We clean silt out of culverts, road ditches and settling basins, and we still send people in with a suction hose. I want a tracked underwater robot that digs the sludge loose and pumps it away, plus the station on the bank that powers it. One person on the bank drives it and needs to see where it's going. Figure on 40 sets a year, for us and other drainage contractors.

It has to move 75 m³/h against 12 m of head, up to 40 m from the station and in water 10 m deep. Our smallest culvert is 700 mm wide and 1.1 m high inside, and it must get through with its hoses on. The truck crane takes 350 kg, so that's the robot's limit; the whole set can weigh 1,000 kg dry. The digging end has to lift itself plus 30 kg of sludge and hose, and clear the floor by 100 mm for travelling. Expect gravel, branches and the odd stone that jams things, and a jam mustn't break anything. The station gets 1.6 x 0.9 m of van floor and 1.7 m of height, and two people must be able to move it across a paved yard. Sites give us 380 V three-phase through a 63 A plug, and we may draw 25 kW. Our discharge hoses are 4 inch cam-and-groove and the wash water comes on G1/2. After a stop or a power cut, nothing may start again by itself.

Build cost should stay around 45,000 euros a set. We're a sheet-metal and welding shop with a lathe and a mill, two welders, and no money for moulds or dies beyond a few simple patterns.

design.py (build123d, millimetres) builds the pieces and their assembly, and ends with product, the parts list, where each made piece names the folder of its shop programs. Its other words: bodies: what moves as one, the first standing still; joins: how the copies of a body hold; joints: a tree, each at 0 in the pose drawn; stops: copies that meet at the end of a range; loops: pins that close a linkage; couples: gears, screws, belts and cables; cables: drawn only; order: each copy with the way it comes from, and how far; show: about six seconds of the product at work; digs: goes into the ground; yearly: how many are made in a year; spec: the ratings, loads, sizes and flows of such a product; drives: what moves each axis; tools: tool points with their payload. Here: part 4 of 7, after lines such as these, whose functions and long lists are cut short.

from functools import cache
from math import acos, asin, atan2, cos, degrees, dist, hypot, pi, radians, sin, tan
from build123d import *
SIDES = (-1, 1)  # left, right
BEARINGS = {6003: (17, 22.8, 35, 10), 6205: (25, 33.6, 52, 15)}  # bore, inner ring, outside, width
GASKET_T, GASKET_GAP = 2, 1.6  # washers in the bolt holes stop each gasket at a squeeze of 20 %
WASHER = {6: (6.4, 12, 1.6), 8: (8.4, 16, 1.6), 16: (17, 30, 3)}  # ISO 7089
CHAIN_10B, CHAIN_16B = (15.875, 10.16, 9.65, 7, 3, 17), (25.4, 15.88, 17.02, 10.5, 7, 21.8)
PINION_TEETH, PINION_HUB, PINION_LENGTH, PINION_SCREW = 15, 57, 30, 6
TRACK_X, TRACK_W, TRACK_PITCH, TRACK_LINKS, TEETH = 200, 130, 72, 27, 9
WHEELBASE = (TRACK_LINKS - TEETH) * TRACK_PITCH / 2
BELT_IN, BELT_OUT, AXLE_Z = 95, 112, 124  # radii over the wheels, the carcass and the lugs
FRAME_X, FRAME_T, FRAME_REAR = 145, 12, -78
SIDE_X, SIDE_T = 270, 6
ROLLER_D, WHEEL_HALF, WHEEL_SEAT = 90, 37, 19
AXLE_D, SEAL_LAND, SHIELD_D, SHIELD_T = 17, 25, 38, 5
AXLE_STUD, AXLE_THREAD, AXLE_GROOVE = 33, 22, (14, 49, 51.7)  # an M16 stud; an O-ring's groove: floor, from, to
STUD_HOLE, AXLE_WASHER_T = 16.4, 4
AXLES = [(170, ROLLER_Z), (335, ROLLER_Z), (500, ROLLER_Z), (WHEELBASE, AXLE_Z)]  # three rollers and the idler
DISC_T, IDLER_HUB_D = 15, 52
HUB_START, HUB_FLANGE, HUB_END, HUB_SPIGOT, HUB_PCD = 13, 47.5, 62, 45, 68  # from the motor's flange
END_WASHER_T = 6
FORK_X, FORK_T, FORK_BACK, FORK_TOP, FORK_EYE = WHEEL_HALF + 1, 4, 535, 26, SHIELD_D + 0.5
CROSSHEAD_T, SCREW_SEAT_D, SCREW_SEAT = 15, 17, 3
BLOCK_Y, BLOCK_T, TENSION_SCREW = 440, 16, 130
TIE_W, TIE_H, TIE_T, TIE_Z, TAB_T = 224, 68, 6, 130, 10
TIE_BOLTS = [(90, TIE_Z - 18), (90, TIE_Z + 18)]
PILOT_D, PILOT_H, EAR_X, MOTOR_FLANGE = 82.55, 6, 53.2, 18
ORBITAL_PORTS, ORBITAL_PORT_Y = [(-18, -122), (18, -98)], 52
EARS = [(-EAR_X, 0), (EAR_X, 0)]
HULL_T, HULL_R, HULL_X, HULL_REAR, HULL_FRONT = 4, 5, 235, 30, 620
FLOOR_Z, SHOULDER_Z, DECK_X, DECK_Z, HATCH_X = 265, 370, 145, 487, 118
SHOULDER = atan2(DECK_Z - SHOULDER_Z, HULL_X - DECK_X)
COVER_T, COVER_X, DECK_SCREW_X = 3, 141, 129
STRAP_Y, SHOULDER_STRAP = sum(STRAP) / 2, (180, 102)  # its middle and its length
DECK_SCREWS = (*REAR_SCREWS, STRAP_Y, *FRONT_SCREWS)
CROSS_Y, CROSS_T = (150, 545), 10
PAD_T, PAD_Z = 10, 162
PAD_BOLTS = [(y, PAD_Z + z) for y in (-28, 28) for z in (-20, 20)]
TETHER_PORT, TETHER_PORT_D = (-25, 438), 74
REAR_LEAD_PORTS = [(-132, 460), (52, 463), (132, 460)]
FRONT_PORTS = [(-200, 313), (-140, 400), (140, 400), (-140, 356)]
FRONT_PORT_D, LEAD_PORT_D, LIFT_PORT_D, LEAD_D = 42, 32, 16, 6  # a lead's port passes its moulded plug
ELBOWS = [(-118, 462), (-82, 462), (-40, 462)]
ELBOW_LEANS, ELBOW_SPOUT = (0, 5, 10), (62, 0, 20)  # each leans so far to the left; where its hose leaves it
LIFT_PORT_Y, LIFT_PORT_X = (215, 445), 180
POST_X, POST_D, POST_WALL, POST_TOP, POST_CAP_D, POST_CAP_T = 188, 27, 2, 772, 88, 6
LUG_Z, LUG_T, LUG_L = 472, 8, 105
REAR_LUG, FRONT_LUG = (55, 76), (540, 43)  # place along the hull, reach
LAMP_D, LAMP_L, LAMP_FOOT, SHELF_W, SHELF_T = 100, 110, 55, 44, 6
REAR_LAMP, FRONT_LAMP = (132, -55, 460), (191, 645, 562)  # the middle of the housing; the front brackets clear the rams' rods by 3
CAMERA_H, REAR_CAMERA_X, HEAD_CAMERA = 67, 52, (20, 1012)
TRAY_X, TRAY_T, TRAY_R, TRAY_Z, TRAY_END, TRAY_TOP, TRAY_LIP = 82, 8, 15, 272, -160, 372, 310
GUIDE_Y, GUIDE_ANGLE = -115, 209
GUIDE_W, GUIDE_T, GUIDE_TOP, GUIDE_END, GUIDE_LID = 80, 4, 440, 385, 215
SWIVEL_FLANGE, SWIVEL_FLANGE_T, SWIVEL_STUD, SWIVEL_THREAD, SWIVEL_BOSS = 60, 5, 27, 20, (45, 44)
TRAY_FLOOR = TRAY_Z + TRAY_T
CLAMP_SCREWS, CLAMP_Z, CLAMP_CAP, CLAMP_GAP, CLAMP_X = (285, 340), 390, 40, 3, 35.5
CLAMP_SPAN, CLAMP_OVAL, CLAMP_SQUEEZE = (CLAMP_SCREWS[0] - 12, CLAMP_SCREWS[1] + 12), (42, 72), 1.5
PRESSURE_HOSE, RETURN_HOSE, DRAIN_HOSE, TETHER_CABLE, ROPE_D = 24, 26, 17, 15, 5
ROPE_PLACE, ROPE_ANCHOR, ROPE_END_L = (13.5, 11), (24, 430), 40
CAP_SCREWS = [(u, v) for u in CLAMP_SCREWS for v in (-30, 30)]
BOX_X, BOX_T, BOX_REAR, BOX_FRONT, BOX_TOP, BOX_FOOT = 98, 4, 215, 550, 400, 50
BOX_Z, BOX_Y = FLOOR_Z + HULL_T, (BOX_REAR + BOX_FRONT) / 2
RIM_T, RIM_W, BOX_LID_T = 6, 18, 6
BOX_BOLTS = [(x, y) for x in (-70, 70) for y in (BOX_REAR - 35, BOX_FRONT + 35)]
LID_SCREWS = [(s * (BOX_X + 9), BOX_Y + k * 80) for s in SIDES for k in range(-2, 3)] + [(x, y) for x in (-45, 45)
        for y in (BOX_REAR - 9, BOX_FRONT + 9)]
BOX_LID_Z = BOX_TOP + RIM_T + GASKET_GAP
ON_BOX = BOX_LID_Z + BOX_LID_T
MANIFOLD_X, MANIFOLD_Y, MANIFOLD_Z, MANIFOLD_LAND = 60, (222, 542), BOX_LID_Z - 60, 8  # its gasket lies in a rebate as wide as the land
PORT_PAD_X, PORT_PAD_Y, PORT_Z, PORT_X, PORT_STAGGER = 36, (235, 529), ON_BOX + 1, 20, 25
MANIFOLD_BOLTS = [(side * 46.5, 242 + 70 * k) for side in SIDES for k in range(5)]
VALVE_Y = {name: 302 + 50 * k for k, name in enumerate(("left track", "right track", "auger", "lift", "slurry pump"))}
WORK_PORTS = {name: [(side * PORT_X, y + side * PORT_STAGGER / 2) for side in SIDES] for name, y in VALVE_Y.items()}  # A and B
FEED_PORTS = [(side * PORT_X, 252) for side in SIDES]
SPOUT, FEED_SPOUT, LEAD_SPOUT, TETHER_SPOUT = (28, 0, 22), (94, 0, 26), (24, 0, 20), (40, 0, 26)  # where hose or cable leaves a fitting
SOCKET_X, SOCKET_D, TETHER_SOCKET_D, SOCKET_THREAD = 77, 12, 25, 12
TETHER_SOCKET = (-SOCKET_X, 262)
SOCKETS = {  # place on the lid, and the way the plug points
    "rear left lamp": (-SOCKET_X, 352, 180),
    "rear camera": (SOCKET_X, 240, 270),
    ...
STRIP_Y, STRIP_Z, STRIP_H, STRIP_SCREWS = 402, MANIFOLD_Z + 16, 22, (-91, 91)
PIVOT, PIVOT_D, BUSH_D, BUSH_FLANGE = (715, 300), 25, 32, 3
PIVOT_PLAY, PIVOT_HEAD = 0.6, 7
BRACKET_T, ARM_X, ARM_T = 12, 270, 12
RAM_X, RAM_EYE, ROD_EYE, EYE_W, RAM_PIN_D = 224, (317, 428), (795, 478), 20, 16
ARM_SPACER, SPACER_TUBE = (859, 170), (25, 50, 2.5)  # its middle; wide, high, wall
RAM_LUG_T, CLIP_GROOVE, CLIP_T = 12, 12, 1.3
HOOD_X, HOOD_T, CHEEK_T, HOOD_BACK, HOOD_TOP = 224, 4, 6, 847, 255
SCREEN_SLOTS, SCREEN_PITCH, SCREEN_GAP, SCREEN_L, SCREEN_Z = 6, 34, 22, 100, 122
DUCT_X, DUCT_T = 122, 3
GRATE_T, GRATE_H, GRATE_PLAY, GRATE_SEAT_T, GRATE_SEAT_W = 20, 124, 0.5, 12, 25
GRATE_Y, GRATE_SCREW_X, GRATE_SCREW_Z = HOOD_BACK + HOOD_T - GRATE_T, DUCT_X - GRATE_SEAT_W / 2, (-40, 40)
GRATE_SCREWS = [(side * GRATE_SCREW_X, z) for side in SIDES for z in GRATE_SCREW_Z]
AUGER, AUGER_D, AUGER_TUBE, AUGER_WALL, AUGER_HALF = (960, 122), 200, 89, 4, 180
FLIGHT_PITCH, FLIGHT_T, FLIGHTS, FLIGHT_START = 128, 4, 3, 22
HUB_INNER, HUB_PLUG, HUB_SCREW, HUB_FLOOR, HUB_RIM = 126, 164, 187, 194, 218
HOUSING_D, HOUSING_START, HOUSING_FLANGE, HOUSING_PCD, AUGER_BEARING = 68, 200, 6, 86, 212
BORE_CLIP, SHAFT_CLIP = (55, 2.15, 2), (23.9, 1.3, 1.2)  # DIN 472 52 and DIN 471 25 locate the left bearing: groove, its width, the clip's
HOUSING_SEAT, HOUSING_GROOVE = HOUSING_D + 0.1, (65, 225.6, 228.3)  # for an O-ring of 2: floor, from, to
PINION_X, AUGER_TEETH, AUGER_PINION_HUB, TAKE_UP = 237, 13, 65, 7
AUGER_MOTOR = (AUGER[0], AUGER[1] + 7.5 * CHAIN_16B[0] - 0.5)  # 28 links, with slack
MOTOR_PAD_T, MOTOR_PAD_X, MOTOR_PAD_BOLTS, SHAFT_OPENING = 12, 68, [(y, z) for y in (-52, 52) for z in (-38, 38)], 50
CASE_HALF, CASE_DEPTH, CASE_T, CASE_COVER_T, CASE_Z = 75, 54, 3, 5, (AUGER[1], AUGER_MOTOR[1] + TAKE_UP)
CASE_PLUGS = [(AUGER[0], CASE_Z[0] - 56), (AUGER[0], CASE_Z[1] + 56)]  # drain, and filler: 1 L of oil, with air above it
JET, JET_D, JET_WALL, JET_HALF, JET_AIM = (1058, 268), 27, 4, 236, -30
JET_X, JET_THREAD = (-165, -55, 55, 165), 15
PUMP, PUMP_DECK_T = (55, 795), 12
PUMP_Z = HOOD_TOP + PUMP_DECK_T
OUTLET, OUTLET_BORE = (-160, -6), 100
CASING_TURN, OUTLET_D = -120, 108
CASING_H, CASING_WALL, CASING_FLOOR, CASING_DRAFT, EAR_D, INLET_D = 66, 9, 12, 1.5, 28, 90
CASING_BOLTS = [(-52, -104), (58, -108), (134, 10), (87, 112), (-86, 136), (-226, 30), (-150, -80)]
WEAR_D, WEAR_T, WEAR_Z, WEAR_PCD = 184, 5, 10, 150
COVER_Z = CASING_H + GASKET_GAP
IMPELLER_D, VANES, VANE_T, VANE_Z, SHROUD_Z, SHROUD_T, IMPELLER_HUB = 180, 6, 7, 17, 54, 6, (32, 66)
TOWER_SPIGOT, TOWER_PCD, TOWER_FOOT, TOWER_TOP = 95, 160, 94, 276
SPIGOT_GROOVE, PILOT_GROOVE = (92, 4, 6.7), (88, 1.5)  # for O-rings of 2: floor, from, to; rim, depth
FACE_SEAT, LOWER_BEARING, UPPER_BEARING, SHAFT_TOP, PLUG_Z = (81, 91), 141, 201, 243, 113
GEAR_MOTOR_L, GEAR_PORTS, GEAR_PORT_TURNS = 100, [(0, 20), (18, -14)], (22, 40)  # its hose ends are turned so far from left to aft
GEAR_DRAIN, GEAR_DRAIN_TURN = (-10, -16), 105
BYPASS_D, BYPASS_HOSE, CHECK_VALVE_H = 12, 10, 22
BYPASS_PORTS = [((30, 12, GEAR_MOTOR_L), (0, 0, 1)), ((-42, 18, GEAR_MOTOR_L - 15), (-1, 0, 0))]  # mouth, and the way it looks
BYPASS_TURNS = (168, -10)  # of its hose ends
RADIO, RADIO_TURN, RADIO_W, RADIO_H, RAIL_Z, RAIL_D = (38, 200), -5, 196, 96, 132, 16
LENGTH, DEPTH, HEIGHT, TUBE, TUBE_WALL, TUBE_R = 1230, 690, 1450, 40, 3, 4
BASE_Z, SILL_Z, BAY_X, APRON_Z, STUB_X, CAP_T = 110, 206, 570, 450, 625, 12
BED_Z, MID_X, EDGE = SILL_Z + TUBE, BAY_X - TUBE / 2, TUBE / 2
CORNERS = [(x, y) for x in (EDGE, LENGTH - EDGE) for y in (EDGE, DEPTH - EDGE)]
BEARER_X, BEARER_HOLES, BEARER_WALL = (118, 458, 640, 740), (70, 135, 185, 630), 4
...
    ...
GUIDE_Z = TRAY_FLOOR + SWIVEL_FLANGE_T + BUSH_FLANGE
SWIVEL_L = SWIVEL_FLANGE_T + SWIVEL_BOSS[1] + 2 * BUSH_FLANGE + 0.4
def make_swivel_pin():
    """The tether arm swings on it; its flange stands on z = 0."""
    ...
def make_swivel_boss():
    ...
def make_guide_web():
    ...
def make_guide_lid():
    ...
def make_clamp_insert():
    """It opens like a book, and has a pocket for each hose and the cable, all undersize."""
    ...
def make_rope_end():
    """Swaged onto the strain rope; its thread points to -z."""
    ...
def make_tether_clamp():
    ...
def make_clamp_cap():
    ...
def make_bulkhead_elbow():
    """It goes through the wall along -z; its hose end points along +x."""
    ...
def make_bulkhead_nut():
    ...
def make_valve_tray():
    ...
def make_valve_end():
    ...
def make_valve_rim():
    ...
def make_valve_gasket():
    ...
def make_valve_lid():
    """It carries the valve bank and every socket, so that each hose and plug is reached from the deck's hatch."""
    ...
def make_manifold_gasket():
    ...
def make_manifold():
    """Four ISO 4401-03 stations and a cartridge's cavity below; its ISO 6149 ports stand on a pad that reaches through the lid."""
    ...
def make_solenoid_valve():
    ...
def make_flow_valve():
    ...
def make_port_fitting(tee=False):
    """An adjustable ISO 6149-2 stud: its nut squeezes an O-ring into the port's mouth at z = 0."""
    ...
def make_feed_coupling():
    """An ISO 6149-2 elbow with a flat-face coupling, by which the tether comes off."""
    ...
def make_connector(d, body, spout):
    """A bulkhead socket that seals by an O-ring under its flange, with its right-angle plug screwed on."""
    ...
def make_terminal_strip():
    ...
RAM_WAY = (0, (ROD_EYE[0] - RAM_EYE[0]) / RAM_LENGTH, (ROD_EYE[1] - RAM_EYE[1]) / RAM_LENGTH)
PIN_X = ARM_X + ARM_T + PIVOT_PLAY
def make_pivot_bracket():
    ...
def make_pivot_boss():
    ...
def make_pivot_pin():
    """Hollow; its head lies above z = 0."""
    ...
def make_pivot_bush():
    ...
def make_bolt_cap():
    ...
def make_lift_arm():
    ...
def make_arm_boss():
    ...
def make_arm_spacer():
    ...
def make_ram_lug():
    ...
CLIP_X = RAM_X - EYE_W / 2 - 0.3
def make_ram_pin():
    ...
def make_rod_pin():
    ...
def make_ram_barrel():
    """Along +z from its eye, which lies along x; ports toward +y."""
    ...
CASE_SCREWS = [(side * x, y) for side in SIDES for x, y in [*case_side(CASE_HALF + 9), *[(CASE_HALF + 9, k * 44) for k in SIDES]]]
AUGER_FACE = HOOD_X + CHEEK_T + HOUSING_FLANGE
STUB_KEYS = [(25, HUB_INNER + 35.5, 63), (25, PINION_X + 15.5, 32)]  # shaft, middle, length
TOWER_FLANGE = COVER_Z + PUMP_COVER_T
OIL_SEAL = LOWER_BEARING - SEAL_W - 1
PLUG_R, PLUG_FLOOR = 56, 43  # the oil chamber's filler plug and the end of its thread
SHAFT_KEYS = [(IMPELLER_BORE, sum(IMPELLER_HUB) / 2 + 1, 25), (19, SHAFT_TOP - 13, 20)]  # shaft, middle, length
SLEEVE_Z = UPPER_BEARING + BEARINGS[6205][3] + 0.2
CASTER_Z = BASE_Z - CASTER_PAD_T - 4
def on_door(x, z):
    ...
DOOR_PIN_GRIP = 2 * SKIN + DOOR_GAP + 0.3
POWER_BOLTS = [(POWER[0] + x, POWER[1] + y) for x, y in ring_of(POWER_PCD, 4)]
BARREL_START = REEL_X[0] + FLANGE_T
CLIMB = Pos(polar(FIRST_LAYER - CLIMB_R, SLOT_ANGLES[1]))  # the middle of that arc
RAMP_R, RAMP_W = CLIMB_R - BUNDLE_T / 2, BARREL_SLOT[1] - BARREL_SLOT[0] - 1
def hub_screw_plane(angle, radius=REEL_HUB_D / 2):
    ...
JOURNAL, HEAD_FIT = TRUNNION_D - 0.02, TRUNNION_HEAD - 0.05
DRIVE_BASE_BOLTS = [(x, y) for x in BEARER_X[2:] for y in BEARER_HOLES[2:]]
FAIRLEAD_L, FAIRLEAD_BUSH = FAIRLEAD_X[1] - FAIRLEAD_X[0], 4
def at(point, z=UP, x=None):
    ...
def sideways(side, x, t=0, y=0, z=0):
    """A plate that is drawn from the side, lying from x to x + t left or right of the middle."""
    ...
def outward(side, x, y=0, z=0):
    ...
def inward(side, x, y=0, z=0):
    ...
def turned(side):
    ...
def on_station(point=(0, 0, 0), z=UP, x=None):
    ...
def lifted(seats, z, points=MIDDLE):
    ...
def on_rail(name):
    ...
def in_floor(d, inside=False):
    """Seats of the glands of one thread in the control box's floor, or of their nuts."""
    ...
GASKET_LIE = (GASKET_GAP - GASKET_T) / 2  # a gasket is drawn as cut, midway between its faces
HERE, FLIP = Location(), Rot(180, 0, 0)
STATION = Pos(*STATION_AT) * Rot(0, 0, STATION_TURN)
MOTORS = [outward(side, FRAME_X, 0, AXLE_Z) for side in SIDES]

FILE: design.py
WHEELS = [outward(side, TRACK_X, y, z) for side in SIDES for y, z in AXLES]
WHEEL_ENDS = [wheel * end for wheel in WHEELS for end in (FLIP, HERE)]
IDLERS = WHEELS[3::4]
STUD_SEATS = [*[inward(side, FRAME_X, y, z) for side in SIDES for y, z in AXLES], at((0, GUIDE_Y, TRAY_Z), DOWN)]
REAR_WALL, FRONT_WALL = at((0, HULL_REAR + HULL_T, 0), BACK), at((0, HULL_FRONT, 0), BACK)
DECK_SEATS = [Pos(side * DECK_SCREW_X, y, DECK_Z) for side in SIDES for y in DECK_SCREWS]
FITTINGS = {name: [Pos(x, y, PORT_Z) * turned(1 if name == "right track" else -1) for x, y in ports] for name, ports in WORK_PORTS.items()}
PLUGS = {name: Pos(x, y, ON_BOX) * Rot(0, 0, turn) for name, (x, y, turn) in SOCKETS.items()}
STRIPS = [at((side * MANIFOLD_X, STRIP_Y, STRIP_Z), (side, 0, 0)) for side in SIDES]
LAMPS = [*[at((side * REAR_LAMP[0], *REAR_LAMP[1:]), BACK) for side in SIDES],
         *[at((side * FRONT_LAMP[0], *FRONT_LAMP[1:]), AHEAD, LEFT) for side in SIDES]]
SHELF_Z = REAR_LAMP[2] - LAMP_FOOT
SWIVEL = Pos(0, GUIDE_Y, TRAY_FLOOR)
CAMERAS = [at((REAR_CAMERA_X, REAR_LAMP[1], SHELF_Z + CAMERA_H), BACK), at((*HEAD_CAMERA, HOOD_TOP + CAMERA_H), AHEAD, LEFT)]
RAMS = [at((side * RAM_X, *RAM_EYE), RAM_WAY, LEFT) for side in SIDES]
AUGER_ENDS = [at((0, *AUGER), (side, 0, 0), BACK) for side in SIDES]
ON_GRATE = at((0, GRATE_Y, SCREEN_Z), AHEAD)
AUGER_DRIVE = at((MOTOR_PAD_T + GASKET_GAP - HOOD_X, *AUGER_MOTOR), LEFT, AHEAD)
AUGER_ELBOWS = [AUGER_DRIVE * at((x, -ORBITAL_PORT_Y, z), BACK, UP) for x, z in ORBITAL_PORTS]
ON_CASE = at((-HOOD_X - CHEEK_T, AUGER[0], sum(CASE_Z) / 2), LEFT)
CASE_FACE = CASE_DEPTH + RIM_T + GASKET_GAP + CASE_COVER_T
AUGER_PINIONS = [at((-PINION_X, *AUGER), LEFT, BACK), at((-PINION_X, *AUGER_MOTOR), LEFT, AHEAD)]
REEL_PINION = on_station((WHEEL_X, REEL_Y, GEAR_Z), RIGHT)
JET_PIPE = at((0, *JET), RIGHT, (0, *polar(1, JET_AIM)))
PUMP_AXIS = [Pos(*PUMP, PUMP_Z)]
ON_GEAR_MOTOR = PUMP_AXIS[0] * Pos(0, 0, TOWER_TOP + GEAR_MOTOR_L)
BYPASS_SEATS = [PUMP_AXIS[0] * Pos(0, 0, TOWER_TOP) * at(mouth, out) for mouth, out in BYPASS_PORTS]
CASING = [PUMP_AXIS[0] * Rot(0, 0, CASING_TURN)]
TRANSMITTER = Pos(*RADIO, DECK_Z + COVER_T) * Rot(0, 0, RADIO_TURN)
LUG_ROOT = HULL_X - (LUG_Z - LUG_T / 2 - SHOULDER_Z) / tan(SHOULDER)
FACES = [(EDGE, BACK), (DEPTH - EDGE, AHEAD)]  # the station's front and back
ENDS = (EDGE, LENGTH - EDGE)
CASTER_SEATS = [on_station((x, y, 0)) for x, y in CASTERS]
CASTER_FORKS = [seat * Rot(0, 0, turn) for seat, turn in zip(CASTER_SEATS, (-45, 0, 150, 0))]
CASTER_WHEELS = [fork * at((0, -CASTER_TRAIL, CASTER_D / 2), RIGHT) for fork in CASTER_FORKS]
ON_DOOR = on_station((DOOR[0], DOOR_Y, DOOR[1]), AHEAD, LEFT)
IN_BOX = on_station((DOOR[0], CONTROL_DEPTH - SKIN, DOOR[1]), BACK)
BOX_SIDES = [IN_BOX * at((s * OPENING_W / 2, 0, 0), (s, 0, 0), (0, s, 0)) for s in SIDES]
BOX_VENTS = lifted(BOX_SIDES, SKIN, [BOX_VENT])
ON_BACKPLATE = on_station((DOOR[0], BACKPLATE_Y - BACKPLATE_T, DOOR[1]), BACK)
CONTROL_SEATS = [ON_DOOR * Pos(*on_door(*c)) for c in CONTROLS]
LATCH = ON_DOOR * Pos(*on_door(LATCH_X, DOOR[1]))
DOOR_PINS = [on_station((*HINGE, DOOR[1] + way[2] * (OPENING_H / 2 + SKIN)), way, LEFT) for way in (DOWN, UP)]
INLET = [on_station((MAINS[0], DEPTH + SKIN, MAINS[1]), AHEAD)]
ON_AERIAL = on_station((*AERIAL, HEIGHT + SKIN))
ON_BOARD = ON_BACKPLATE * Pos(BOARD_AT)
EARTH_POINTS = [ON_BACKPLATE * Pos(EARTH_STUD), ON_DOOR * at((DOOR_W / 2 - SKIN, *DOOR_STUD), LEFT),
                on_station((GAUGE[0] + FRAME_STUD, TUBE + GAUGE_BRACKET_T, GAUGE[1]), AHEAD),
                on_station((INLET_STUD[0], DEPTH, INLET_STUD[1]), BACK)]
ON_LID = LID_Z + TANK_LID_T
POWER_AXIS = lifted([STATION], ON_LID, [POWER])
PANEL_SEATS = [on_station((x, y, z), way) for y, way in ((0, BACK), (DEPTH, AHEAD)) for x, z in PANEL_SCREWS]
END_SEATS = [on_station((x, y, z), way) for x, way in ((0, LEFT), (LENGTH, RIGHT)) for y, z in END_SCREWS]
BEARER_NUTS = [*[(x, y) for x in BEARER_X[:2] for y in BEARER_HOLES], *DRIVE_BASE_BOLTS]
GUARD_SEATS = [on_station((BAY_X, y, z), LEFT) for y, z in GUARD_SCREWS]
TANK_GLASSES, TANK_DRAINS, TANK_COVERS = ([on_station((x, *place), way) for x, way in zip(TANK_X, (LEFT, RIGHT))]
                                          for place in (SIGHT_GLASS, TANK_DRAIN, CLEANING))
REEL = [on_station((0, REEL_Y, REEL_Z), RIGHT)]
REEL_HUBS = [REEL[0] * Pos(0, 0, x) for x in REEL_HUB_X]
OIL_PORTS = lifted(REEL, LEFT_HEAD_X[1], [mouth for _, (_, _, mouth) in OIL_WAYS])
OIL_SEATS = lifted(REEL, TRUNNION_X[0] + SPIGOT_RING_Z, [place for (_, _, place), _ in OIL_WAYS])
ON_BARREL = REEL[0] * Rot(0, 0, ROPE_ANGLE) * at((((BARREL_D / 2) ** 2 - ROPE_REACH**2) ** 0.5, -ROPE_REACH - ROPE_LUG_T, BARREL_START),
                                                 AHEAD, UP)
ROTARY = [REEL[0] * Pos(0, 0, x) * Rot(0, turn, 0) for x, turn in zip(TRUNNION_X, (180, 0))]  # the union, and the slip ring
BLOCK_SEATS = [on_station((x, REEL_Y + y, RAIL_TOP)) for x in BLOCK_X for y in BLOCK_BOLTS]
FAIRLEADS = [on_station((sum(FAIRLEAD_X) / 2, FAIRLEAD_Y, z), RIGHT) for z in FAIRLEAD_Z]
FAIRLEAD_ENDS = [roller * end for roller in FAIRLEADS for end in (FLIP, HERE)]

SEATS = {
    # Track units
    "Frame plate": [sideways(s, FRAME_X, FRAME_T) for s in SIDES],
    "Side plate": [sideways(s, SIDE_X, SIDE_T) for s in SIDES],
    "Tie tab": [Pos(0, FRAME_REAR - TAB_T / 2) * turned(s) * at((0, TAB_T / 2, 0), BACK) for s in SIDES],
    "Tie plate": [at((0, FRAME_REAR - TAB_T, TIE_Z), BACK)],
    "Tie bolt": [at((s * x, FRAME_REAR - TAB_T - TIE_T, z), BACK) for s in SIDES for x, z in TIE_BOLTS],
    "Tension block": [Pos(s * TRACK_X, BLOCK_Y + BLOCK_T / 2, AXLE_Z) * turned(s) * at((0, BLOCK_T / 2, 0), BACK) for s in SIDES],
    "Tension screw": [at((s * TRACK_X, FORK_BACK + SCREW_SEAT - TENSION_SCREW, AXLE_Z), BACK) for s in SIDES],
    "Tension nut": [at((s * TRACK_X, BLOCK_Y, AXLE_Z), BACK) for s in SIDES],
    "Fork leg": [Pos(s * TRACK_X, WHEELBASE, AXLE_Z) * sideways(k, FORK_X, FORK_T) for s in SIDES for k in SIDES],
    "Crosshead": [at((s * TRACK_X, FORK_BACK + CROSSHEAD_T, AXLE_Z), BACK) for s in SIDES],
    "Roller": [wheel for k, wheel in enumerate(WHEELS) if k % 4 < 3],
    "Idler hub": IDLERS,
    "Idler disc": IDLERS,
    "Axle": WHEELS,
    "Axle ring": lifted(WHEELS, sum(AXLE_GROOVE[1:]) / 2),
    "Axle spacer": WHEELS,
    "Bearing spacer": lifted(WHEELS, -WHEEL_SEAT),
    "Wheel bearing inner": lifted(WHEEL_ENDS, WHEEL_SEAT),
    "Wheel bearing outer": lifted(WHEEL_ENDS, WHEEL_SEAT),
    "Wheel seal": [seat * FLIP for seat in lifted(WHEEL_ENDS, WHEEL_HALF)],  # the sludge presses its lip shut
    "Stud washer": STUD_SEATS,
    "Stud nut": lifted(STUD_SEATS, WASHER[16][2]),
    "Axle washer": lifted(WHEELS, AXLE_END + SIDE_T),
    "Outer axle bolt": lifted(WHEELS, AXLE_END + SIDE_T + AXLE_WASHER_T),
    "Orbital motor": [*MOTORS, AUGER_DRIVE],
    "Orbital shaft": [*MOTORS, AUGER_DRIVE],
    "Motor screw": [seat * FLIP for seat in lifted([*MOTORS, AUGER_DRIVE], -MOTOR_FLANGE, EARS)],
    "Sprocket hub": MOTORS,
    "Sprocket": [sideways(s, TRACK_X, 0, 0, AXLE_Z) for s in SIDES],
    "Sprocket bolt": lifted(MOTORS, HUB_FLANGE + DISC_T, ring_of(HUB_PCD, 4)),
    "End washer": [*lifted(MOTORS, HUB_END), *lifted([SWIVEL], SWIVEL_L)],
    "End bolt": [*lifted(MOTORS, HUB_END + END_WASHER_T), *lifted([SWIVEL], SWIVEL_L + END_WASHER_T)],
    "Track": [sideways(s, TRACK_X, 0, 0, AXLE_Z) for s in SIDES],
    # Hull
    "Hull floor": [Pos(0, 0, FLOOR_Z)],
    "Left side": [HERE],
    "Right side": [HERE],
    "Rear wall": [at((0, HULL_REAR + HULL_T, 0), BACK)],
    "Front wall": [at((0, HULL_FRONT, 0), BACK)],
    "Cross member": [at((0, y, 0), BACK) for y in CROSS_Y],
    "Frame pad": [sideways(s, FRAME_X - PAD_T, PAD_T, y) for s in SIDES for y in CROSS_Y],
    "Frame bolt": [inward(s, FRAME_X - PAD_T, y0 + y, z) for s in SIDES for y0 in CROSS_Y for y, z in PAD_BOLTS],
    "Rear cover": [Pos(0, 0, DECK_Z)],
    "Front cover": [Pos(0, 0, DECK_Z)],
    "Deck strap": [Pos(0, 0, DECK_Z)],
    "Shoulder strap": [shoulder_plane(SHOULDER_STRAP[0], STRAP_Y, s).location for s in SIDES],
    "Deck screw": lifted(DECK_SEATS, COVER_T),
    "Deck nut": [seat * FLIP for seat in lifted(DECK_SEATS, -HULL_T)],
    "Post": [Pos(POST_X, STRAP_Y, POST_FOOT)],
    "Post cap": [Pos(POST_X, STRAP_Y, POST_TOP)],
    "Rear lug": [Pos(s * LUG_ROOT, REAR_LUG[0], LUG_Z) * turned(s) for s in SIDES],
    "Front lug": [Pos(s * LUG_ROOT, FRONT_LUG[0], LUG_Z) * turned(s) for s in SIDES],
    "Rear bracket": [at((x, HULL_REAR, SHELF_Z), UP, LEFT) for x in (-REAR_LAMP[0], REAR_LAMP[0], REAR_CAMERA_X)],
    "Front bracket": [Pos(s * FRONT_LAMP[0], HULL_FRONT, FRONT_LAMP[2] - LAMP_FOOT) for s in SIDES],
    "Lamp": LAMPS,
    "Lamp lens": LAMPS,
    "Camera": CAMERAS,
    "Foot bolt": [seat * at((0, -drop, 0), BACK)
                  for seat, drop in zip(LAMPS + CAMERAS, [LAMP_FOOT + SHELF_T] * 4 + [CAMERA_H + SHELF_T, CAMERA_H + HOOD_T])],
    "Tether tray": [HERE],
    "Guide cheek": [GUIDE * at((0, y, 0), BACK) for y in (GUIDE_T - GUIDE_W / 2, GUIDE_W / 2)],

    "Guide foot": lifted([GUIDE], GUIDE_Z),
    "Guide web": [GUIDE],
    "Guide lid": lifted([GUIDE], GUIDE_TOP),
    "Swivel boss": lifted([GUIDE], GUIDE_Z),
    "Swivel pin": [SWIVEL],
    "Tether clamp": [GUIDE],
    "Clamp cap": [GUIDE],
    "Clamp insert": [GUIDE],
    "Cap screw": [seat * FLIP for seat in lifted([GUIDE], CLAMP_Z - CLAMP_CAP, CAP_SCREWS)],
    "Clamp screw": lifted([GUIDE], GUIDE_TOP + GUIDE_T, [(u, 0) for u in CLAMP_SCREWS]),
    "Rope end": [GUIDE * at((CLAMP_SPAN[1], *ROPE_ANCHOR), RIGHT), ON_BARREL * Pos(ROPE_LUG / 2, ROPE_LUG / 2, ROPE_LUG_T)],
    "Tether grommet": lifted([REAR_WALL], 0, [TETHER_PORT]),
    "Lead grommet": [*lifted([REAR_WALL], 0, REAR_LEAD_PORTS),
                     *lifted([FRONT_WALL * FLIP], -HULL_T, [(x, -z) for x, z in FRONT_PORTS[1:]])],
    "Lift grommet": [shoulder_plane(LIFT_PORT_X, y, s).offset(-HULL_T).location for s in SIDES for y in LIFT_PORT_Y],
    "Hose grommet": lifted([FRONT_WALL], 0, FRONT_PORTS[:1]),
    "Bulkhead elbow": [at((x, HULL_FRONT, z), AHEAD, UP) * Rot(0, 0, -lean) for (x, z), lean in zip(ELBOWS, ELBOW_LEANS)],
    "Bulkhead nut": [at((x, HULL_FRONT - HULL_T, z), BACK) for x, z in ELBOWS],
    # Valve box
    "Valve tray": [HERE],
    "Valve end": [at((0, y, 0), BACK) for y in (BOX_REAR + BOX_T, BOX_FRONT)],
    "Valve rim": [Pos(0, 0, BOX_TOP)],
    "Valve gasket": [Pos(0, 0, BOX_TOP + RIM_T + GASKET_LIE)],
    "Valve lid washer": lifted([HERE], BOX_TOP + RIM_T, LID_SCREWS),
    "Valve lid": [Pos(0, 0, BOX_LID_Z)],
    "Valve lid bolt": lifted([HERE], ON_BOX, LID_SCREWS),
    "Valve box bolt": lifted([HERE], BOX_Z + BOX_T, BOX_BOLTS),
    "Valve box nut": [at((x, y, FLOOR_Z), DOWN) for x, y in BOX_BOLTS],
    "Manifold": [HERE],
    "Solenoid valve": [Pos(0, y, MANIFOLD_Z) * FLIP for name, y in VALVE_Y.items() if name != "slurry pump"],
    "Flow valve": [Pos(0, VALVE_Y["slurry pump"], MANIFOLD_Z) * FLIP],
    "Manifold gasket": [Pos(0, 0, BOX_LID_Z - GASKET_GAP + GASKET_LIE)],
    "Manifold bolt": lifted([HERE], ON_BOX, MANIFOLD_BOLTS),
    "Port elbow": [*[seat for name, seats in FITTINGS.items() if name != "lift" for seat in seats], *AUGER_ELBOWS],
    "Port tee": FITTINGS["lift"],
    "Feed coupling": [at((x, y, PORT_Z), UP, BACK) for x, y in FEED_PORTS],
    "Lead connector": list(PLUGS.values()),
    "Tether connector": [at((*TETHER_SOCKET, ON_BOX), UP, BACK)],
    "Terminal strip": STRIPS,
    "Strip screw": lifted(STRIPS, 2, [(x, 0) for x in STRIP_SCREWS]),
    # Head lift
    "Pivot bracket": [sideways(s, HULL_X, BRACKET_T) for s in SIDES],
    "Pivot boss": [outward(s, HULL_X + BRACKET_T, *PIVOT) for s in SIDES],
    "Pivot pin": [outward(s, PIN_X, *PIVOT) for s in SIDES],
    "Pivot bolt": [outward(s, PIN_X + PIVOT_HEAD, *PIVOT) for s in SIDES],
    "Bolt cap": [outward(s, PIN_X + PIVOT_HEAD, *PIVOT) for s in SIDES],
    "Pivot bush": [*[outward(s, ARM_X, *PIVOT) for s in SIDES], GUIDE * Pos(0, 0, GUIDE_Z),
                   GUIDE * Pos(0, 0, GUIDE_Z + SWIVEL_BOSS[1]) * FLIP],
    "Lift arm": [sideways(s, ARM_X, ARM_T) for s in SIDES],
    "Arm boss": [outward(s, HULL_X, *ROD_EYE) for s in SIDES],
    "Arm spacer": [sideways(s, HOOD_X + CHEEK_T, ARM_X - HOOD_X - CHEEK_T, *ARM_SPACER) for s in SIDES],
    "Ram lug": [sideways(s, HULL_X, RAM_LUG_T) for s in SIDES],
    "Ram pin": [outward(s, HULL_X + RAM_LUG_T, *RAM_EYE) for s in SIDES],
    "Rod pin": [outward(s, ARM_X + ARM_T, *ROD_EYE) for s in SIDES],
    "Pin clip": [at((s * CLIP_X, *eye), (-s, 0, 0), DOWN) for eye in (RAM_EYE, ROD_EYE) for s in SIDES],
    "Ram barrel": RAMS,
    "Ram rod": RAMS,
    # Hood and auger
    "Hood": [HERE],
    "Left cheek": [sideways(-1, HOOD_X, CHEEK_T)],
    "Right cheek": [sideways(1, HOOD_X)],
    "Pump deck": [Pos(0, 0, HOOD_TOP)],
    "Suction duct": [HERE],
    "Duct side": [sideways(s, DUCT_X, DUCT_T) for s in SIDES],
    "Grate seat": lifted([ON_GRATE], -GRATE_SEAT_T, [(s * GRATE_SCREW_X, 0) for s in SIDES]),
    "Grate": [ON_GRATE],
    "Grate screw": lifted([ON_GRATE], GRATE_T, GRATE_SCREWS),
    "Motor pad": [AUGER_DRIVE],
    "Pad gasket": lifted([AUGER_DRIVE], MOTOR_PAD_T + GASKET_LIE),
    "Pad washer": [seat for z in (MOTOR_PAD_T, -WASHER[8][2]) for seat in lifted([AUGER_DRIVE], z, MOTOR_PAD_BOLTS)],
    "Pad bolt": [seat * FLIP for seat in lifted([AUGER_DRIVE], -WASHER[8][2], MOTOR_PAD_BOLTS)],
    "Auger tube": AUGER_ENDS[1:],
    "Auger hub": AUGER_ENDS,
    "Right flight": [AUGER_ENDS[0] * Pos(0, 0, FLIGHT_START + k * FLIGHT_PITCH / 2) * Rot(0, 0, 180 * k) for k in range(FLIGHTS)],
    "Left flight": [AUGER_ENDS[1] * Pos(0, 0, FLIGHT_START + k * FLIGHT_PITCH / 2) * Rot(0, 0, 180 * k + 180)
                    for k in range(FLIGHTS)],  # half a turn behind the others, so that no stone wedges between their ends
    "Drive stub": AUGER_ENDS[:1],
    "Idle stub": AUGER_ENDS[1:],
    "Stub key": lifted(AUGER_ENDS, STUB_KEYS[0][1]),
    "Pinion key": lifted(AUGER_ENDS[:1], STUB_KEYS[1][1]),
    "Stub screw": [end * at((-12.5 - 30, 0, HUB_SCREW), LEFT) for end in AUGER_ENDS],
    "Auger housing": AUGER_ENDS[:1],
    "Idle housing": AUGER_ENDS[1:],
    "Housing clip": lifted(AUGER_ENDS[:1], AUGER_BEARING - BORE_CLIP[2]),
    "Stub clip": lifted(AUGER_ENDS[:1], AUGER_BEARING + BEARINGS[6205][3]),
    "Housing ring": lifted(AUGER_ENDS[:1], sum(HOUSING_GROOVE[1:]) / 2),
    "Housing bolt": lifted(AUGER_ENDS, AUGER_FACE, ring_of(HOUSING_PCD, 4)),
    "Main bearing inner": [*lifted(AUGER_ENDS, AUGER_BEARING), *lifted(PUMP_AXIS, LOWER_BEARING), *lifted(PUMP_AXIS, UPPER_BEARING)],
    "Main bearing outer": [*lifted(AUGER_ENDS, AUGER_BEARING), *lifted(PUMP_AXIS, LOWER_BEARING), *lifted(PUMP_AXIS, UPPER_BEARING)],
    "Inner auger seal": lifted(AUGER_ENDS, HOUSING_START),  # the sludge presses its lip shut
    "Outer auger seal": [AUGER_ENDS[0] * Pos(0, 0, AUGER_FACE) * FLIP],  # it faces the chain's oil
    "Auger pinion": AUGER_PINIONS,
    "Pinion": [REEL_PINION],
    "Pinion screw": [seat * at((-PINION_HUB / 2, 0, PINION_SCREW), LEFT) for seat in (*AUGER_PINIONS, REEL_PINION)],
    "Auger chain": lifted(AUGER_PINIONS[:1], CHAIN_16B[-1]),
    "Chain case": [ON_CASE * turned(s) for s in SIDES],
    "Case rim": lifted([ON_CASE], CASE_DEPTH),
    "Case gasket": lifted([ON_CASE], CASE_DEPTH + RIM_T + GASKET_LIE),
    "Case washer": lifted([ON_CASE], CASE_DEPTH + RIM_T, CASE_SCREWS),
    "Case cover": lifted([ON_CASE], CASE_FACE - CASE_COVER_T),
    "Case plug": [outward(-1, HOOD_X + CHEEK_T + CASE_FACE, y, z) for y, z in CASE_PLUGS],
    "Case bolt": lifted([ON_CASE], CASE_FACE, CASE_SCREWS),
    "Jet pipe": [JET_PIPE],
    "Nozzle": [JET_PIPE * at((JET_D / 2, 0, x), RIGHT) for x in JET_X],
    "Jet plug": [outward(-1, JET_HALF, *JET)],
    "Jet coupling": [outward(1, JET_HALF, *JET)],
    # Slurry pump
    "Pump casing": CASING,
    "Wear plate": lifted(CASING, WEAR_Z),
    "Wear plate screw": lifted(CASING, WEAR_Z + WEAR_T, ring_of(WEAR_PCD, 3)),
    "Pump gasket": lifted(CASING, CASING_H + GASKET_LIE),
    "Pump cover": lifted(CASING, COVER_Z),
    "Pump outlet": lifted(CASING, TOWER_FLANGE, [OUTLET]),
    "Casing bolt": lifted(CASING, TOWER_FLANGE, CASING_BOLTS),
    "Casing washer": lifted(CASING, CASING_H, CASING_BOLTS),
    "Bearing tower": PUMP_AXIS,
    "Tower bolt": lifted(PUMP_AXIS, TOWER_FOOT, ring_of(TOWER_PCD, 4)),
    "Spigot ring": lifted(PUMP_AXIS, COVER_Z + sum(SPIGOT_GROOVE[1:]) / 2),
    "Pilot ring": [*lifted(PUMP_AXIS, TOWER_TOP - PILOT_GROOVE[1] / 2), *lifted([AUGER_DRIVE], PILOT_GROOVE[1] / 2)],
    "Oil plug": [PUMP_AXIS[0] * at((PLUG_R, 0, PLUG_Z), RIGHT)],
    "Pump shaft": PUMP_AXIS,
    "Impeller": PUMP_AXIS,
    "Impeller key": lifted(PUMP_AXIS, SHAFT_KEYS[0][1]),
    "Coupling key": lifted(PUMP_AXIS, SHAFT_KEYS[1][1]),
    "Impeller nut": [seat * FLIP for seat in lifted(PUMP_AXIS, IMPELLER_HUB[0])],
    "Face seal seat": lifted(PUMP_AXIS, FACE_SEAT[0]),
    "Face seal head": PUMP_AXIS,
    "Oil seal": lifted(PUMP_AXIS, OIL_SEAL),
    "Bearing sleeve": lifted(PUMP_AXIS, SLEEVE_Z),
    "Pump spacer": lifted(PUMP_AXIS, LOWER_BEARING + BEARINGS[6205][3]),
    "Pump coupling": lifted(PUMP_AXIS, UPPER_BEARING + BEARINGS[6205][3] + 1),
    "Gear motor": lifted(PUMP_AXIS, TOWER_TOP),
    "Gear motor shaft": lifted(PUMP_AXIS, TOWER_TOP),
    "Gear motor bolt": lifted(PUMP_AXIS, TOWER_TOP + MOTOR_FLANGE, EARS),
    "Swept elbow": [ON_GEAR_MOTOR * Pos(place) * Rot(0, 0, turn) for place, turn in zip(GEAR_PORTS, GEAR_PORT_TURNS)],
    "Drain elbow": [ON_GEAR_MOTOR * Pos(GEAR_DRAIN) * Rot(0, 0, GEAR_DRAIN_TURN)],
    "Check valve": BYPASS_SEATS[1:],
    "Bypass elbow": [seat * Pos(0, 0, z) * Rot(0, 0, turn) for seat, z, turn in zip(BYPASS_SEATS, (0, CHECK_VALVE_H), BYPASS_TURNS)],
    # Transmitter
    "Transmitter": [TRANSMITTER],
    "Transmitter panel": lifted([TRANSMITTER], RADIO_H),
    "Transmitter rail": [TRANSMITTER],
    "Transmitter strap": [TRANSMITTER],
    # Station frame
    "Front left post": [on_station((*CORNERS[0], BASE_Z))],
    "Back left post": [on_station((*CORNERS[1], BASE_Z))],
    "Front right post": [on_station((*CORNERS[2], BASE_Z))],
    "Back right post": [on_station((*CORNERS[3], BASE_Z))],
    "Middle post": [on_station((MID_X, y, BED_Z), UP, out) for y, out in FACES],
    "Stub post": [on_station((STUB_X, y, BASE_Z + TUBE)) for y, _ in FACES],
    "Long rail": [on_station((TUBE, y, z + EDGE), RIGHT) for z in (BASE_Z, SILL_Z) for y, _ in FACES],
    "Top rail": [on_station((TUBE, y, HEIGHT - EDGE), RIGHT, out) for y, out in FACES],
    "Apron rail": [on_station((BAY_X, y, APRON_Z - EDGE), RIGHT, out) for y, out in FACES],
    "Cross rail": [*[on_station((x, TUBE, z + EDGE), AHEAD) for z in (BASE_Z, SILL_Z, HEIGHT - TUBE) for x in ENDS],
                   on_station((MID_X, TUBE, HEIGHT - EDGE), AHEAD)],
    "Bearer": [on_station((x, TUBE, BED_Z - EDGE), AHEAD, UP) for x in BEARER_X],
    "Left bearing rail": [on_station((RAIL_X[0], TUBE, RAIL_TOP - EDGE), AHEAD, UP)],
    "Right bearing rail": [on_station((RAIL_X[1], TUBE, RAIL_TOP - EDGE), AHEAD, UP)],
    "Rail sleeve": lifted([STATION], RAIL_TOP - TUBE, [(x, REEL_Y + y) for x in BLOCK_X for y in BLOCK_BOLTS]),
    "Corner cap": lifted([STATION], HEIGHT - CAP_T, CORNERS),
    "Caster pad": lifted(CASTER_SEATS, BASE_Z - CASTER_PAD_T),
    "Brake caster plate": CASTER_SEATS,
    "Brake caster fork": CASTER_FORKS,
    "Brake caster wheel": CASTER_WHEELS,
    "Caster bolt": [seat * FLIP for seat in lifted(CASTER_SEATS, CASTER_Z, CASTER_BOLTS)],
    "Panel nut": PANEL_SEATS + END_SEATS,
    "Bearer nut": lifted([STATION], BED_Z, BEARER_NUTS),
    "Eye bolt": [on_station((x, y, HEIGHT + SKIN)) * Rot(0, 0, turn) for (x, y), turn in zip(CORNERS, (74, 0, 47, 47))],
    # Panels
    "Front panel": [STATION],
    "Back panel": [on_station((0, DEPTH, 0))],
    "Left panel": [on_station((-SKIN, 0, 0), RIGHT)],
    "Right panel": [on_station((LENGTH, 0, 0))],
    "Roof": [on_station((0, 0, HEIGHT))],
    "Aerial": [ON_AERIAL],
    "Hatch": [on_station((0, DEPTH + 2 * SKIN, 0), BACK)],
    "Hatch nut": [on_station((x, DEPTH, z), BACK) for x, z in HATCH_SCREWS],
    "Hatch bolt": [on_station((x, DEPTH + 2 * SKIN, z), AHEAD) for x, z in HATCH_SCREWS],
    "Panel grommet": [on_station((LENGTH, *SLIP_LEAD), RIGHT)],
    "Panel bolt": lifted(PANEL_SEATS, SKIN),
    "End panel screw": lifted(END_SEATS, SKIN),
    "Gauge bracket": [on_station((GAUGE[0], TUBE + GAUGE_BRACKET_T, GAUGE[1]), BACK)],
    "Mains inlet": INLET,
    "Inlet bolt": lifted(INLET, 6, INLET_BOLTS),
    "Inlet nut": [seat * FLIP for seat in lifted(INLET, -SKIN, INLET_BOLTS)],
    "Gauge": [on_station((GAUGE[0], TUBE, GAUGE[1]), BACK)],
    "Lock nut": [on_station((GAUGE[0], TUBE + GAUGE_BRACKET_T, GAUGE[1]), AHEAD), LATCH * Pos(0, 0, SKIN),
                 *[seat * FLIP for seat in lifted(TANK_GLASSES, -TANK_T)]],
    # Control box
    "Bezel": [ON_DOOR],
    "Control box": [IN_BOX],
    "Box side": BOX_SIDES,
    "Exit filter": BOX_VENTS[:1],
    "Filter fan": BOX_VENTS[1:],
    "Vent screw": lifted(BOX_VENTS, VENT_FRAME_T, VENT_SCREWS),
    "Vent nut": [seat * FLIP for seat in lifted(BOX_VENTS, -SKIN, VENT_SCREWS)],
    "Door rebate": lifted([ON_DOOR], LATCH_GRIP - REBATE_T),
    "Door seal": lifted([ON_DOOR], LATCH_GRIP - REBATE_T - DOOR_SEAL_T),
    "Door": [ON_DOOR],
    "Door pin": DOOR_PINS,
    "Door washer": [*lifted(DOOR_PINS, -SKIN - 1.6), *lifted(DOOR_PINS, -SKIN - 3.2)],
    "Door clip": lifted(DOOR_PINS, -DOOR_PIN_GRIP - 0.7),
    "Latch body": [LATCH],
    "Latch handle": [LATCH],
    "Latch cam": [LATCH],
    "Legend plate": lifted(CONTROL_SEATS, -LEGEND_T),
    "Red button": lifted([CONTROL_SEATS[k] for k in RED], -LEGEND_T),
    "Green button": lifted([CONTROL_SEATS[k] for k in GREEN], -LEGEND_T),
    "Selector": lifted([CONTROL_SEATS[k] for k in BLACK], -LEGEND_T),
    "Contact block": lifted(CONTROL_SEATS, SKIN),
    "Lead gland": in_floor(16),
    "Lead gland nut": [*in_floor(16, True), ON_AERIAL * Pos(0, 0, -SKIN) * FLIP],
    "Tether gland": in_floor(25),
    "Tether gland nut": in_floor(25, True),
    "Mains gland": in_floor(32),
    "Mains gland nut": in_floor(32, True),
    "Backplate standoff": lifted([IN_BOX], 0, BACKPLATE_STUDS),
    "Backplate": lifted([ON_BACKPLATE], -BACKPLATE_T),
    "Backplate bolt": lifted([ON_BACKPLATE], 0, BACKPLATE_STUDS),
    "Earth stud": [seat * Pos(0, 0, -t) for seat, t in zip(EARTH_POINTS, (BACKPLATE_T, SKIN, GAUGE_BRACKET_T, SKIN))],
    "Earth washer": lifted(EARTH_POINTS, 2),
    "Earth nut": lifted(EARTH_POINTS, 2.7),
    "DIN rail": lifted([ON_BACKPLATE], 0, DIN_RAILS[:-1]),
    "Long DIN rail": lifted([ON_BACKPLATE], 0, DIN_RAILS[-1:]),
    "Rail screw": lifted([ON_BACKPLATE], 1, DIN_SCREWS),
    "Rail nut": [seat * FLIP for seat in lifted([ON_BACKPLATE], -BACKPLATE_T, DIN_SCREWS)],
    "Main breaker": on_rail("Main breaker"),
    "Branch breaker": on_rail("Branch breaker"),
    "Fan breaker": on_rail("Fan breaker"),
    "Phase monitor": on_rail("Phase monitor"),
    "Motor starter": on_rail("Motor starter"),
    "Reel inverter": on_rail("Reel inverter"),
    "Safety relay": on_rail("Safety relay"),
    "Supply unit": on_rail("Supply unit"),
    "Lamp relay": on_rail("Lamp relay"),
    "Receiver": on_rail("Receiver"),
    "Terminal row": on_rail("Terminal row"),
    "Fuse row": on_rail("Fuse row"),
    "Tether terminals": on_rail("Tether terminals"),
    "Board standoff": lifted([ON_BOARD], -BACKPLATE_T, BOARD_HOLES),
    "Driver board": lifted([ON_BOARD], BOARD_LIFT - BACKPLATE_T),
    "Board screw": lifted([ON_BOARD], BOARD_LIFT - BACKPLATE_T + BOARD_T, BOARD_HOLES),
    # Power unit
    "Tank half": [STATION * Pos(sum(TANK_X) / 2, sum(TANK_Y) / 2) * Rot(0, 0, a) for a in (0, 180)],
    "Tank end": [on_station((x, 0, 0), RIGHT) for x in (TANK_X[0], TANK_X[1] - TANK_T)],
    "Tank baffle": [on_station((385, 0, 0), RIGHT)],
    "Tank skid": [on_station((x, 0, BED_Z)) for x in BEARER_X[:2]],
    "Tank rim": lifted([STATION], TANK_TOP),
    "Tank gasket": lifted([STATION], TANK_TOP + TANK_RIM_T + GASKET_LIE),
    "Tank washer": lifted([STATION], TANK_TOP + TANK_RIM_T, TANK_SCREWS),
    "Tank lid": lifted([STATION], LID_Z),
    "Tank lid bolt": lifted([STATION], ON_LID, TANK_SCREWS),
    "Skid bolt": lifted([STATION], TANK_Z, [(x, y) for x in BEARER_X[:2] for y in BEARER_HOLES[2:]]),
    "Level glass": TANK_GLASSES,
    "Drain boss": lifted(TANK_DRAINS, -DRAIN_BOSS[1]),
    "Drain plug": lifted(TANK_DRAINS, DRAIN_BOSS[1]),
    "Cleaning cover": TANK_COVERS,
    "Cover bar": TANK_COVERS,
    "Bell housing": POWER_AXIS,
    "Oil pump": POWER_AXIS,
    "Oil pump shaft": POWER_AXIS,
    "Drive coupling": POWER_AXIS,
    "Coupling screw": [POWER_AXIS[0] * at((-44, 0, COUPLING_SCREW), LEFT)],
    "Power motor": lifted(POWER_AXIS, BELL_T),
    "Power shaft": lifted(POWER_AXIS, BELL_T),
    "Power motor bolt": lifted([STATION], ON_LID + BELL_T + 15, POWER_BOLTS),
    "Return filter": lifted([STATION], ON_LID, [FILTER]),
    "Relief valve": lifted([STATION], ON_LID, [RELIEF]),
    "Filler breather": lifted([STATION], ON_LID, [FILLER]),
    "Cooler": [STATION],
    "Cooler bolt": lifted([STATION], BED_Z + 4, [(x, y) for x in BEARER_X[:2] for y in BEARER_HOLES[:2]]),
    # Reel
    "Reel flange": [*lifted(REEL, REEL_X[0]), *lifted(REEL, REEL_X[1] - FLANGE_T)],
    "Reel rim": [*lifted(REEL, REEL_X[0] + FLANGE_T - 1), *lifted(REEL, REEL_X[1] - FLANGE_T + 1)],
    "Reel barrel": lifted(REEL, BARREL_START),
    "Reel ramp": [REEL[0] * CLIMB * Pos(0, 0, (sum(BARREL_SLOT) - RAMP_W) / 2) * Rot(0, 0, SLOT_ANGLES[1])],
    "Rope lug": [ON_BARREL],
    "Reel hub": REEL_HUBS,
    "Hub screw": [hub * hub_screw_plane(angle, HEAD_FIT / 2 - SCREW_GROOVE[0] + 20).location
                  for hub in REEL_HUBS for angle in HUB_SCREW_ANGLES],
    "Left trunnion": REEL,
    "Right trunnion": REEL,
    "Feed stud": OIL_PORTS[:2],
    "Drain stud": OIL_PORTS[2:],
    "Feed stud ring": lifted(OIL_PORTS[:2], -PORT_RING[1] / 2),
    "Drain stud ring": lifted(OIL_PORTS[2:], -PORT_RING[1] / 2),
    "Hose end": [OIL_PORTS[HOSE_ENDS[PRESSURE_HOSE][0]]],
    "Return hose end": [OIL_PORTS[HOSE_ENDS[RETURN_HOSE][0]]],
    "Drain hose end": OIL_PORTS[2:],
    "Feed spigot ring": OIL_SEATS[:2],
    "Drain spigot ring": OIL_SEATS[2:],

    "Winding": REEL,
    "Chain wheel": lifted(REEL, WHEEL_X),
    "Chain wheel bolt": [seat * FLIP for seat in lifted(REEL_HUBS[:1], -WHEEL_T, ring_of(WHEEL_PCD, 4))],
    "Reel chain": lifted([REEL_PINION], CHAIN_10B[-1]),
    "Pillow block": [REEL[0] * Pos(0, 0, x) for x in BLOCK_X],
    "Pillow insert": [REEL[0] * Pos(0, 0, x) for x in BLOCK_X],
    "Pillow washer": [*lifted(BLOCK_SEATS, BLOCK_FOOT), *lifted(BLOCK_SEATS, -TUBE - WASHER[16][2])],
    "Pillow bolt": lifted(BLOCK_SEATS, BLOCK_FOOT + WASHER[16][2]),
    "Pillow nut": [seat * FLIP for seat in lifted(BLOCK_SEATS, -TUBE - WASHER[16][2])],
    "Union body": ROTARY[:1],
    "Union rotor": ROTARY[:1],
    "Slip ring case": ROTARY[1:],
    "Slip ring rotor": ROTARY[1:],
    "Socket screw": [joint * at((s * (JOURNAL / 2 - SCREW_GROOVE[0] + 12), 0, -SOCKET_SCREW), (s, 0, 0))
                     for joint in ROTARY for s in SIDES],
    "Ring screw": [REEL[0] * at((JOURNAL / 2 + 6, 0, x + INSERT_SCREW), RIGHT) for x in BLOCK_X],
    "Union stay": [on_station((x + s * EDGE, REEL_Y, STAY_Z)) * turned(s) for s, x in zip(SIDES, RAIL_X)],
    "Stay bolt": [on_station((x, REEL_Y, STAY_Z), DOWN) for x in STAY_X],
    "Drive base": lifted([STATION], DRIVE_Z - DRIVE_BASE_T),
    "Drive shim": [on_station((x, 0, BED_Z + k * SHIM_T)) for k in range(SHIMS) for x in BEARER_X[2:]],
    "Chain guard": [on_station((GUARD_X[2], 0, 0), RIGHT)],
    "Chain shield": [STATION],
    "Chain cover": [STATION],
    "Guard nut": [seat * FLIP for seat in lifted(GUARD_SEATS, -2 * GUARD_T)],
    "Guard bolt": GUARD_SEATS,
    "Base bolt": lifted([STATION], DRIVE_Z, DRIVE_BASE_BOLTS),
    "Gearmotor": [STATION],
    "Gearmotor shaft": [on_station((0, REEL_Y, GEAR_Z), RIGHT)],
    "Gearmotor bolt": lifted([STATION], DRIVE_Z + GEAR_FOOT, GEAR_BOLTS),
    "Fairlead bracket": [on_station((x, FAIRLEAD_Y, 0), UP, way) for x, way in zip(FAIRLEAD_X, (RIGHT, LEFT))],
    "Fairlead tube": FAIRLEADS,
    "Fairlead bush": lifted(FAIRLEAD_ENDS, FAIRLEAD_L / 2 - FAIRLEAD_BUSH - 0.5),
    "Fairlead axle": FAIRLEADS,
    "Fairlead bolt": lifted(FAIRLEAD_ENDS, FAIRLEAD_L / 2 + FAIRLEAD_T),
}


def placed(piece, seats):
    return [seat * piece for seat in seats]


if __name__ == "__main__":
    assembly = Compound(children=[
        *placed(make_frame_plate(), SEATS["Frame plate"]),  # Frame plate
        *placed(make_side_plate(), SEATS["Side plate"]),  # Side plate
        *placed(make_tie_tab(), SEATS["Tie tab"]),  # Tie tab
        *placed(make_tie_plate(), SEATS["Tie plate"]),  # Tie plate
        *placed(make_bolt(10, 16), SEATS["Tie bolt"]),  # Tie bolt
        *placed(make_tension_block(), SEATS["Tension block"]),  # Tension block
        *placed(make_bolt(16, TENSION_SCREW), SEATS["Tension screw"]),  # Tension screw
        *placed(make_nut(16), SEATS["Tension nut"]),  # Tension nut
        *placed(make_fork_leg(), SEATS["Fork leg"]),  # Fork leg
        *placed(make_crosshead(), SEATS["Crosshead"]),  # Crosshead
        *placed(make_roller(), SEATS["Roller"]),  # Roller
        *placed(make_idler_hub(), SEATS["Idler hub"]),  # Idler hub
        *placed(make_idler_disc(), SEATS["Idler disc"]),  # Idler disc
        *placed(make_axle(), SEATS["Axle"]),  # Axle
        *placed(make_o_ring(14, 2), SEATS["Axle ring"]),  # Axle ring
        *placed(make_axle_spacer(), SEATS["Axle spacer"]),  # Axle spacer
        *placed(make_bearing_spacer(), SEATS["Bearing spacer"]),  # Bearing spacer
        *placed(make_inner_ring(6003), SEATS["Wheel bearing inner"]),  # Wheel bearing inner
        *placed(make_outer_ring(6003), SEATS["Wheel bearing outer"]),  # Wheel bearing outer
        *placed(make_lip_seal(SEAL_LAND, BEARINGS[6003][2]), SEATS["Wheel seal"]),  # Wheel seal
        *placed(make_washer(16), SEATS["Stud washer"]),  # Stud washer
        *placed(make_nut(16), SEATS["Stud nut"]),  # Stud nut
        *placed(make_ring(8.4, 21, AXLE_WASHER_T), SEATS["Axle washer"]),  # Axle washer
        *placed(make_bolt(8, 25), SEATS["Outer axle bolt"]),  # Outer axle bolt
        *placed(make_orbital_motor(), SEATS["Orbital motor"]),  # Orbital motor
        *placed(make_orbital_shaft(), SEATS["Orbital shaft"]),  # Orbital shaft
        *placed(make_cap_screw(12, 30), SEATS["Motor screw"]),  # Motor screw
        *placed(make_sprocket_hub(), SEATS["Sprocket hub"]),  # Sprocket hub
        *placed(make_sprocket(), SEATS["Sprocket"]),  # Sprocket
        *placed(make_bolt(8, 25), SEATS["Sprocket bolt"]),  # Sprocket bolt
        *placed(make_end_washer(), SEATS["End washer"]),  # End washer
        *placed(make_bolt(8, 25), SEATS["End bolt"]),  # End bolt
        *placed(make_track(), SEATS["Track"]),  # Track
        *placed(make_hull_floor(), SEATS["Hull floor"]),  # Hull floor
        *placed(make_left_side(), SEATS["Left side"]),  # Left side
        *placed(make_right_side(), SEATS["Right side"]),  # Right side
        *placed(make_rear_wall(), SEATS["Rear wall"]),  # Rear wall
        *placed(make_front_wall(), SEATS["Front wall"]),  # Front wall
        *placed(make_cross_member(), SEATS["Cross member"]),  # Cross member
        *placed(make_frame_pad(), SEATS["Frame pad"]),  # Frame pad
        *placed(make_bolt(10, 20), SEATS["Frame bolt"]),  # Frame bolt
        *placed(make_rear_cover(), SEATS["Rear cover"]),  # Rear cover
        *placed(make_front_cover(), SEATS["Front cover"]),  # Front cover
        *placed(make_deck_strap(), SEATS["Deck strap"]),  # Deck strap
        *placed(make_shoulder_strap(), SEATS["Shoulder strap"]),  # Shoulder strap
        *placed(make_round_screw(6, 12, 10.5, 3.3), SEATS["Deck screw"]),  # Deck screw
        *placed(make_clinch_nut(6), SEATS["Deck nut"]),  # Deck nut
        *placed(make_post(), SEATS["Post"]),  # Post
        *placed(make_post_cap(), SEATS["Post cap"]),  # Post cap
        *placed(make_rear_lug(), SEATS["Rear lug"]),  # Rear lug
        *placed(make_front_lug(), SEATS["Front lug"]),  # Front lug
        *placed(make_rear_bracket(), SEATS["Rear bracket"]),  # Rear bracket
        *placed(make_front_bracket(), SEATS["Front bracket"]),  # Front bracket
        *placed(make_lamp(), SEATS["Lamp"]),  # Lamp
        *placed(make_lamp_lens(), SEATS["Lamp lens"]),  # Lamp lens
        *placed(make_camera(), SEATS["Camera"]),  # Camera
        *placed(make_bolt(8, 16), SEATS["Foot bolt"]),  # Foot bolt
        *placed(make_tether_tray(), SEATS["Tether tray"]),  # Tether tray
        *placed(make_guide_cheek(), SEATS["Guide cheek"]),  # Guide cheek
        *placed(make_guide_foot(), SEATS["Guide foot"]),  # Guide foot
        *placed(make_guide_web(), SEATS["Guide web"]),  # Guide web
        *placed(make_guide_lid(), SEATS["Guide lid"]),  # Guide lid
        *placed(make_swivel_boss(), SEATS["Swivel boss"]),  # Swivel boss
        *placed(make_swivel_pin(), SEATS["Swivel pin"]),  # Swivel pin
        *placed(make_tether_clamp(), SEATS["Tether clamp"]),  # Tether clamp
        *placed(make_clamp_cap(), SEATS["Clamp cap"]),  # Clamp cap
        *placed(make_clamp_insert(), SEATS["Clamp insert"]),  # Clamp insert
        *placed(make_cap_screw(6, 55), SEATS["Cap screw"]),  # Cap screw
        *placed(make_round_screw(8, 16, 14, 4.4), SEATS["Clamp screw"]),  # Clamp screw
        *placed(make_rope_end(), SEATS["Rope end"]),  # Rope end
        *placed(make_grommet(TETHER_PORT_D, HULL_T), SEATS["Tether grommet"]),  # Tether grommet
        *placed(make_grommet(LEAD_PORT_D, HULL_T, LEAD_D), SEATS["Lead grommet"]),  # Lead grommet
        *placed(make_grommet(LIFT_PORT_D, HULL_T), SEATS["Lift grommet"]),  # Lift grommet
        *placed(make_grommet(FRONT_PORT_D, HULL_T), SEATS["Hose grommet"]),  # Hose grommet
        *placed(make_bulkhead_elbow(), SEATS["Bulkhead elbow"]),  # Bulkhead elbow
        *placed(make_bulkhead_nut(), SEATS["Bulkhead nut"]),  # Bulkhead nut
        *placed(make_valve_tray(), SEATS["Valve tray"]),  # Valve tray
        *placed(make_valve_end(), SEATS["Valve end"]),  # Valve end
        *placed(make_valve_rim(), SEATS["Valve rim"]),  # Valve rim
        *placed(make_valve_gasket(), SEATS["Valve gasket"]),  # Valve gasket
        *placed(make_washer(6), SEATS["Valve lid washer"]),  # Valve lid washer
        *placed(make_valve_lid(), SEATS["Valve lid"]),  # Valve lid
        *placed(make_bolt(6, 16), SEATS["Valve lid bolt"]),  # Valve lid bolt
        *placed(make_bolt(8, 20), SEATS["Valve box bolt"]),  # Valve box bolt
        *placed(make_lock_nut(8, 9.2), SEATS["Valve box nut"]),  # Valve box nut
        *placed(make_manifold(), SEATS["Manifold"]),  # Manifold
        *placed(make_solenoid_valve(), SEATS["Solenoid valve"]),  # Solenoid valve
        *placed(make_flow_valve(), SEATS["Flow valve"]),  # Flow valve
        *placed(make_manifold_gasket(), SEATS["Manifold gasket"]),  # Manifold gasket
        *placed(make_bolt(6, 20), SEATS["Manifold bolt"]),  # Manifold bolt
        *placed(make_port_fitting(), SEATS["Port elbow"]),  # Port elbow
        *placed(make_port_fitting(True), SEATS["Port tee"]),  # Port tee
        *placed(make_feed_coupling(), SEATS["Feed coupling"]),  # Feed coupling
        *placed(make_connector(SOCKET_D, 18, LEAD_SPOUT), SEATS["Lead connector"]),  # Lead connector
        *placed(make_connector(TETHER_SOCKET_D, 36, TETHER_SPOUT), SEATS["Tether connector"]),  # Tether connector
        *placed(make_terminal_strip(), SEATS["Terminal strip"]),  # Terminal strip
        *placed(make_round_screw(4, 8, 8, 3.1), SEATS["Strip screw"]),  # Strip screw
        *placed(make_pivot_bracket(), SEATS["Pivot bracket"]),  # Pivot bracket
        *placed(make_pivot_boss(), SEATS["Pivot boss"]),  # Pivot boss
        *placed(make_pivot_pin(), SEATS["Pivot pin"]),  # Pivot pin
        *placed(make_bolt(12, 55), SEATS["Pivot bolt"]),  # Pivot bolt
        *placed(make_bolt_cap(), SEATS["Bolt cap"]),  # Bolt cap
        *placed(make_pivot_bush(), SEATS["Pivot bush"]),  # Pivot bush
        *placed(make_lift_arm(), SEATS["Lift arm"]),  # Lift arm
        *placed(make_arm_boss(), SEATS["Arm boss"]),  # Arm boss
        *placed(make_arm_spacer(), SEATS["Arm spacer"]),  # Arm spacer
        *placed(make_ram_lug(), SEATS["Ram lug"]),  # Ram lug
        *placed(make_ram_pin(), SEATS["Ram pin"]),  # Ram pin
        *placed(make_rod_pin(), SEATS["Rod pin"]),  # Rod pin
        *placed(make_e_clip(CLIP_GROOVE, 23, CLIP_T), SEATS["Pin clip"]),  # Pin clip
        *placed(make_ram_barrel(), SEATS["Ram barrel"]),  # Ram barrel
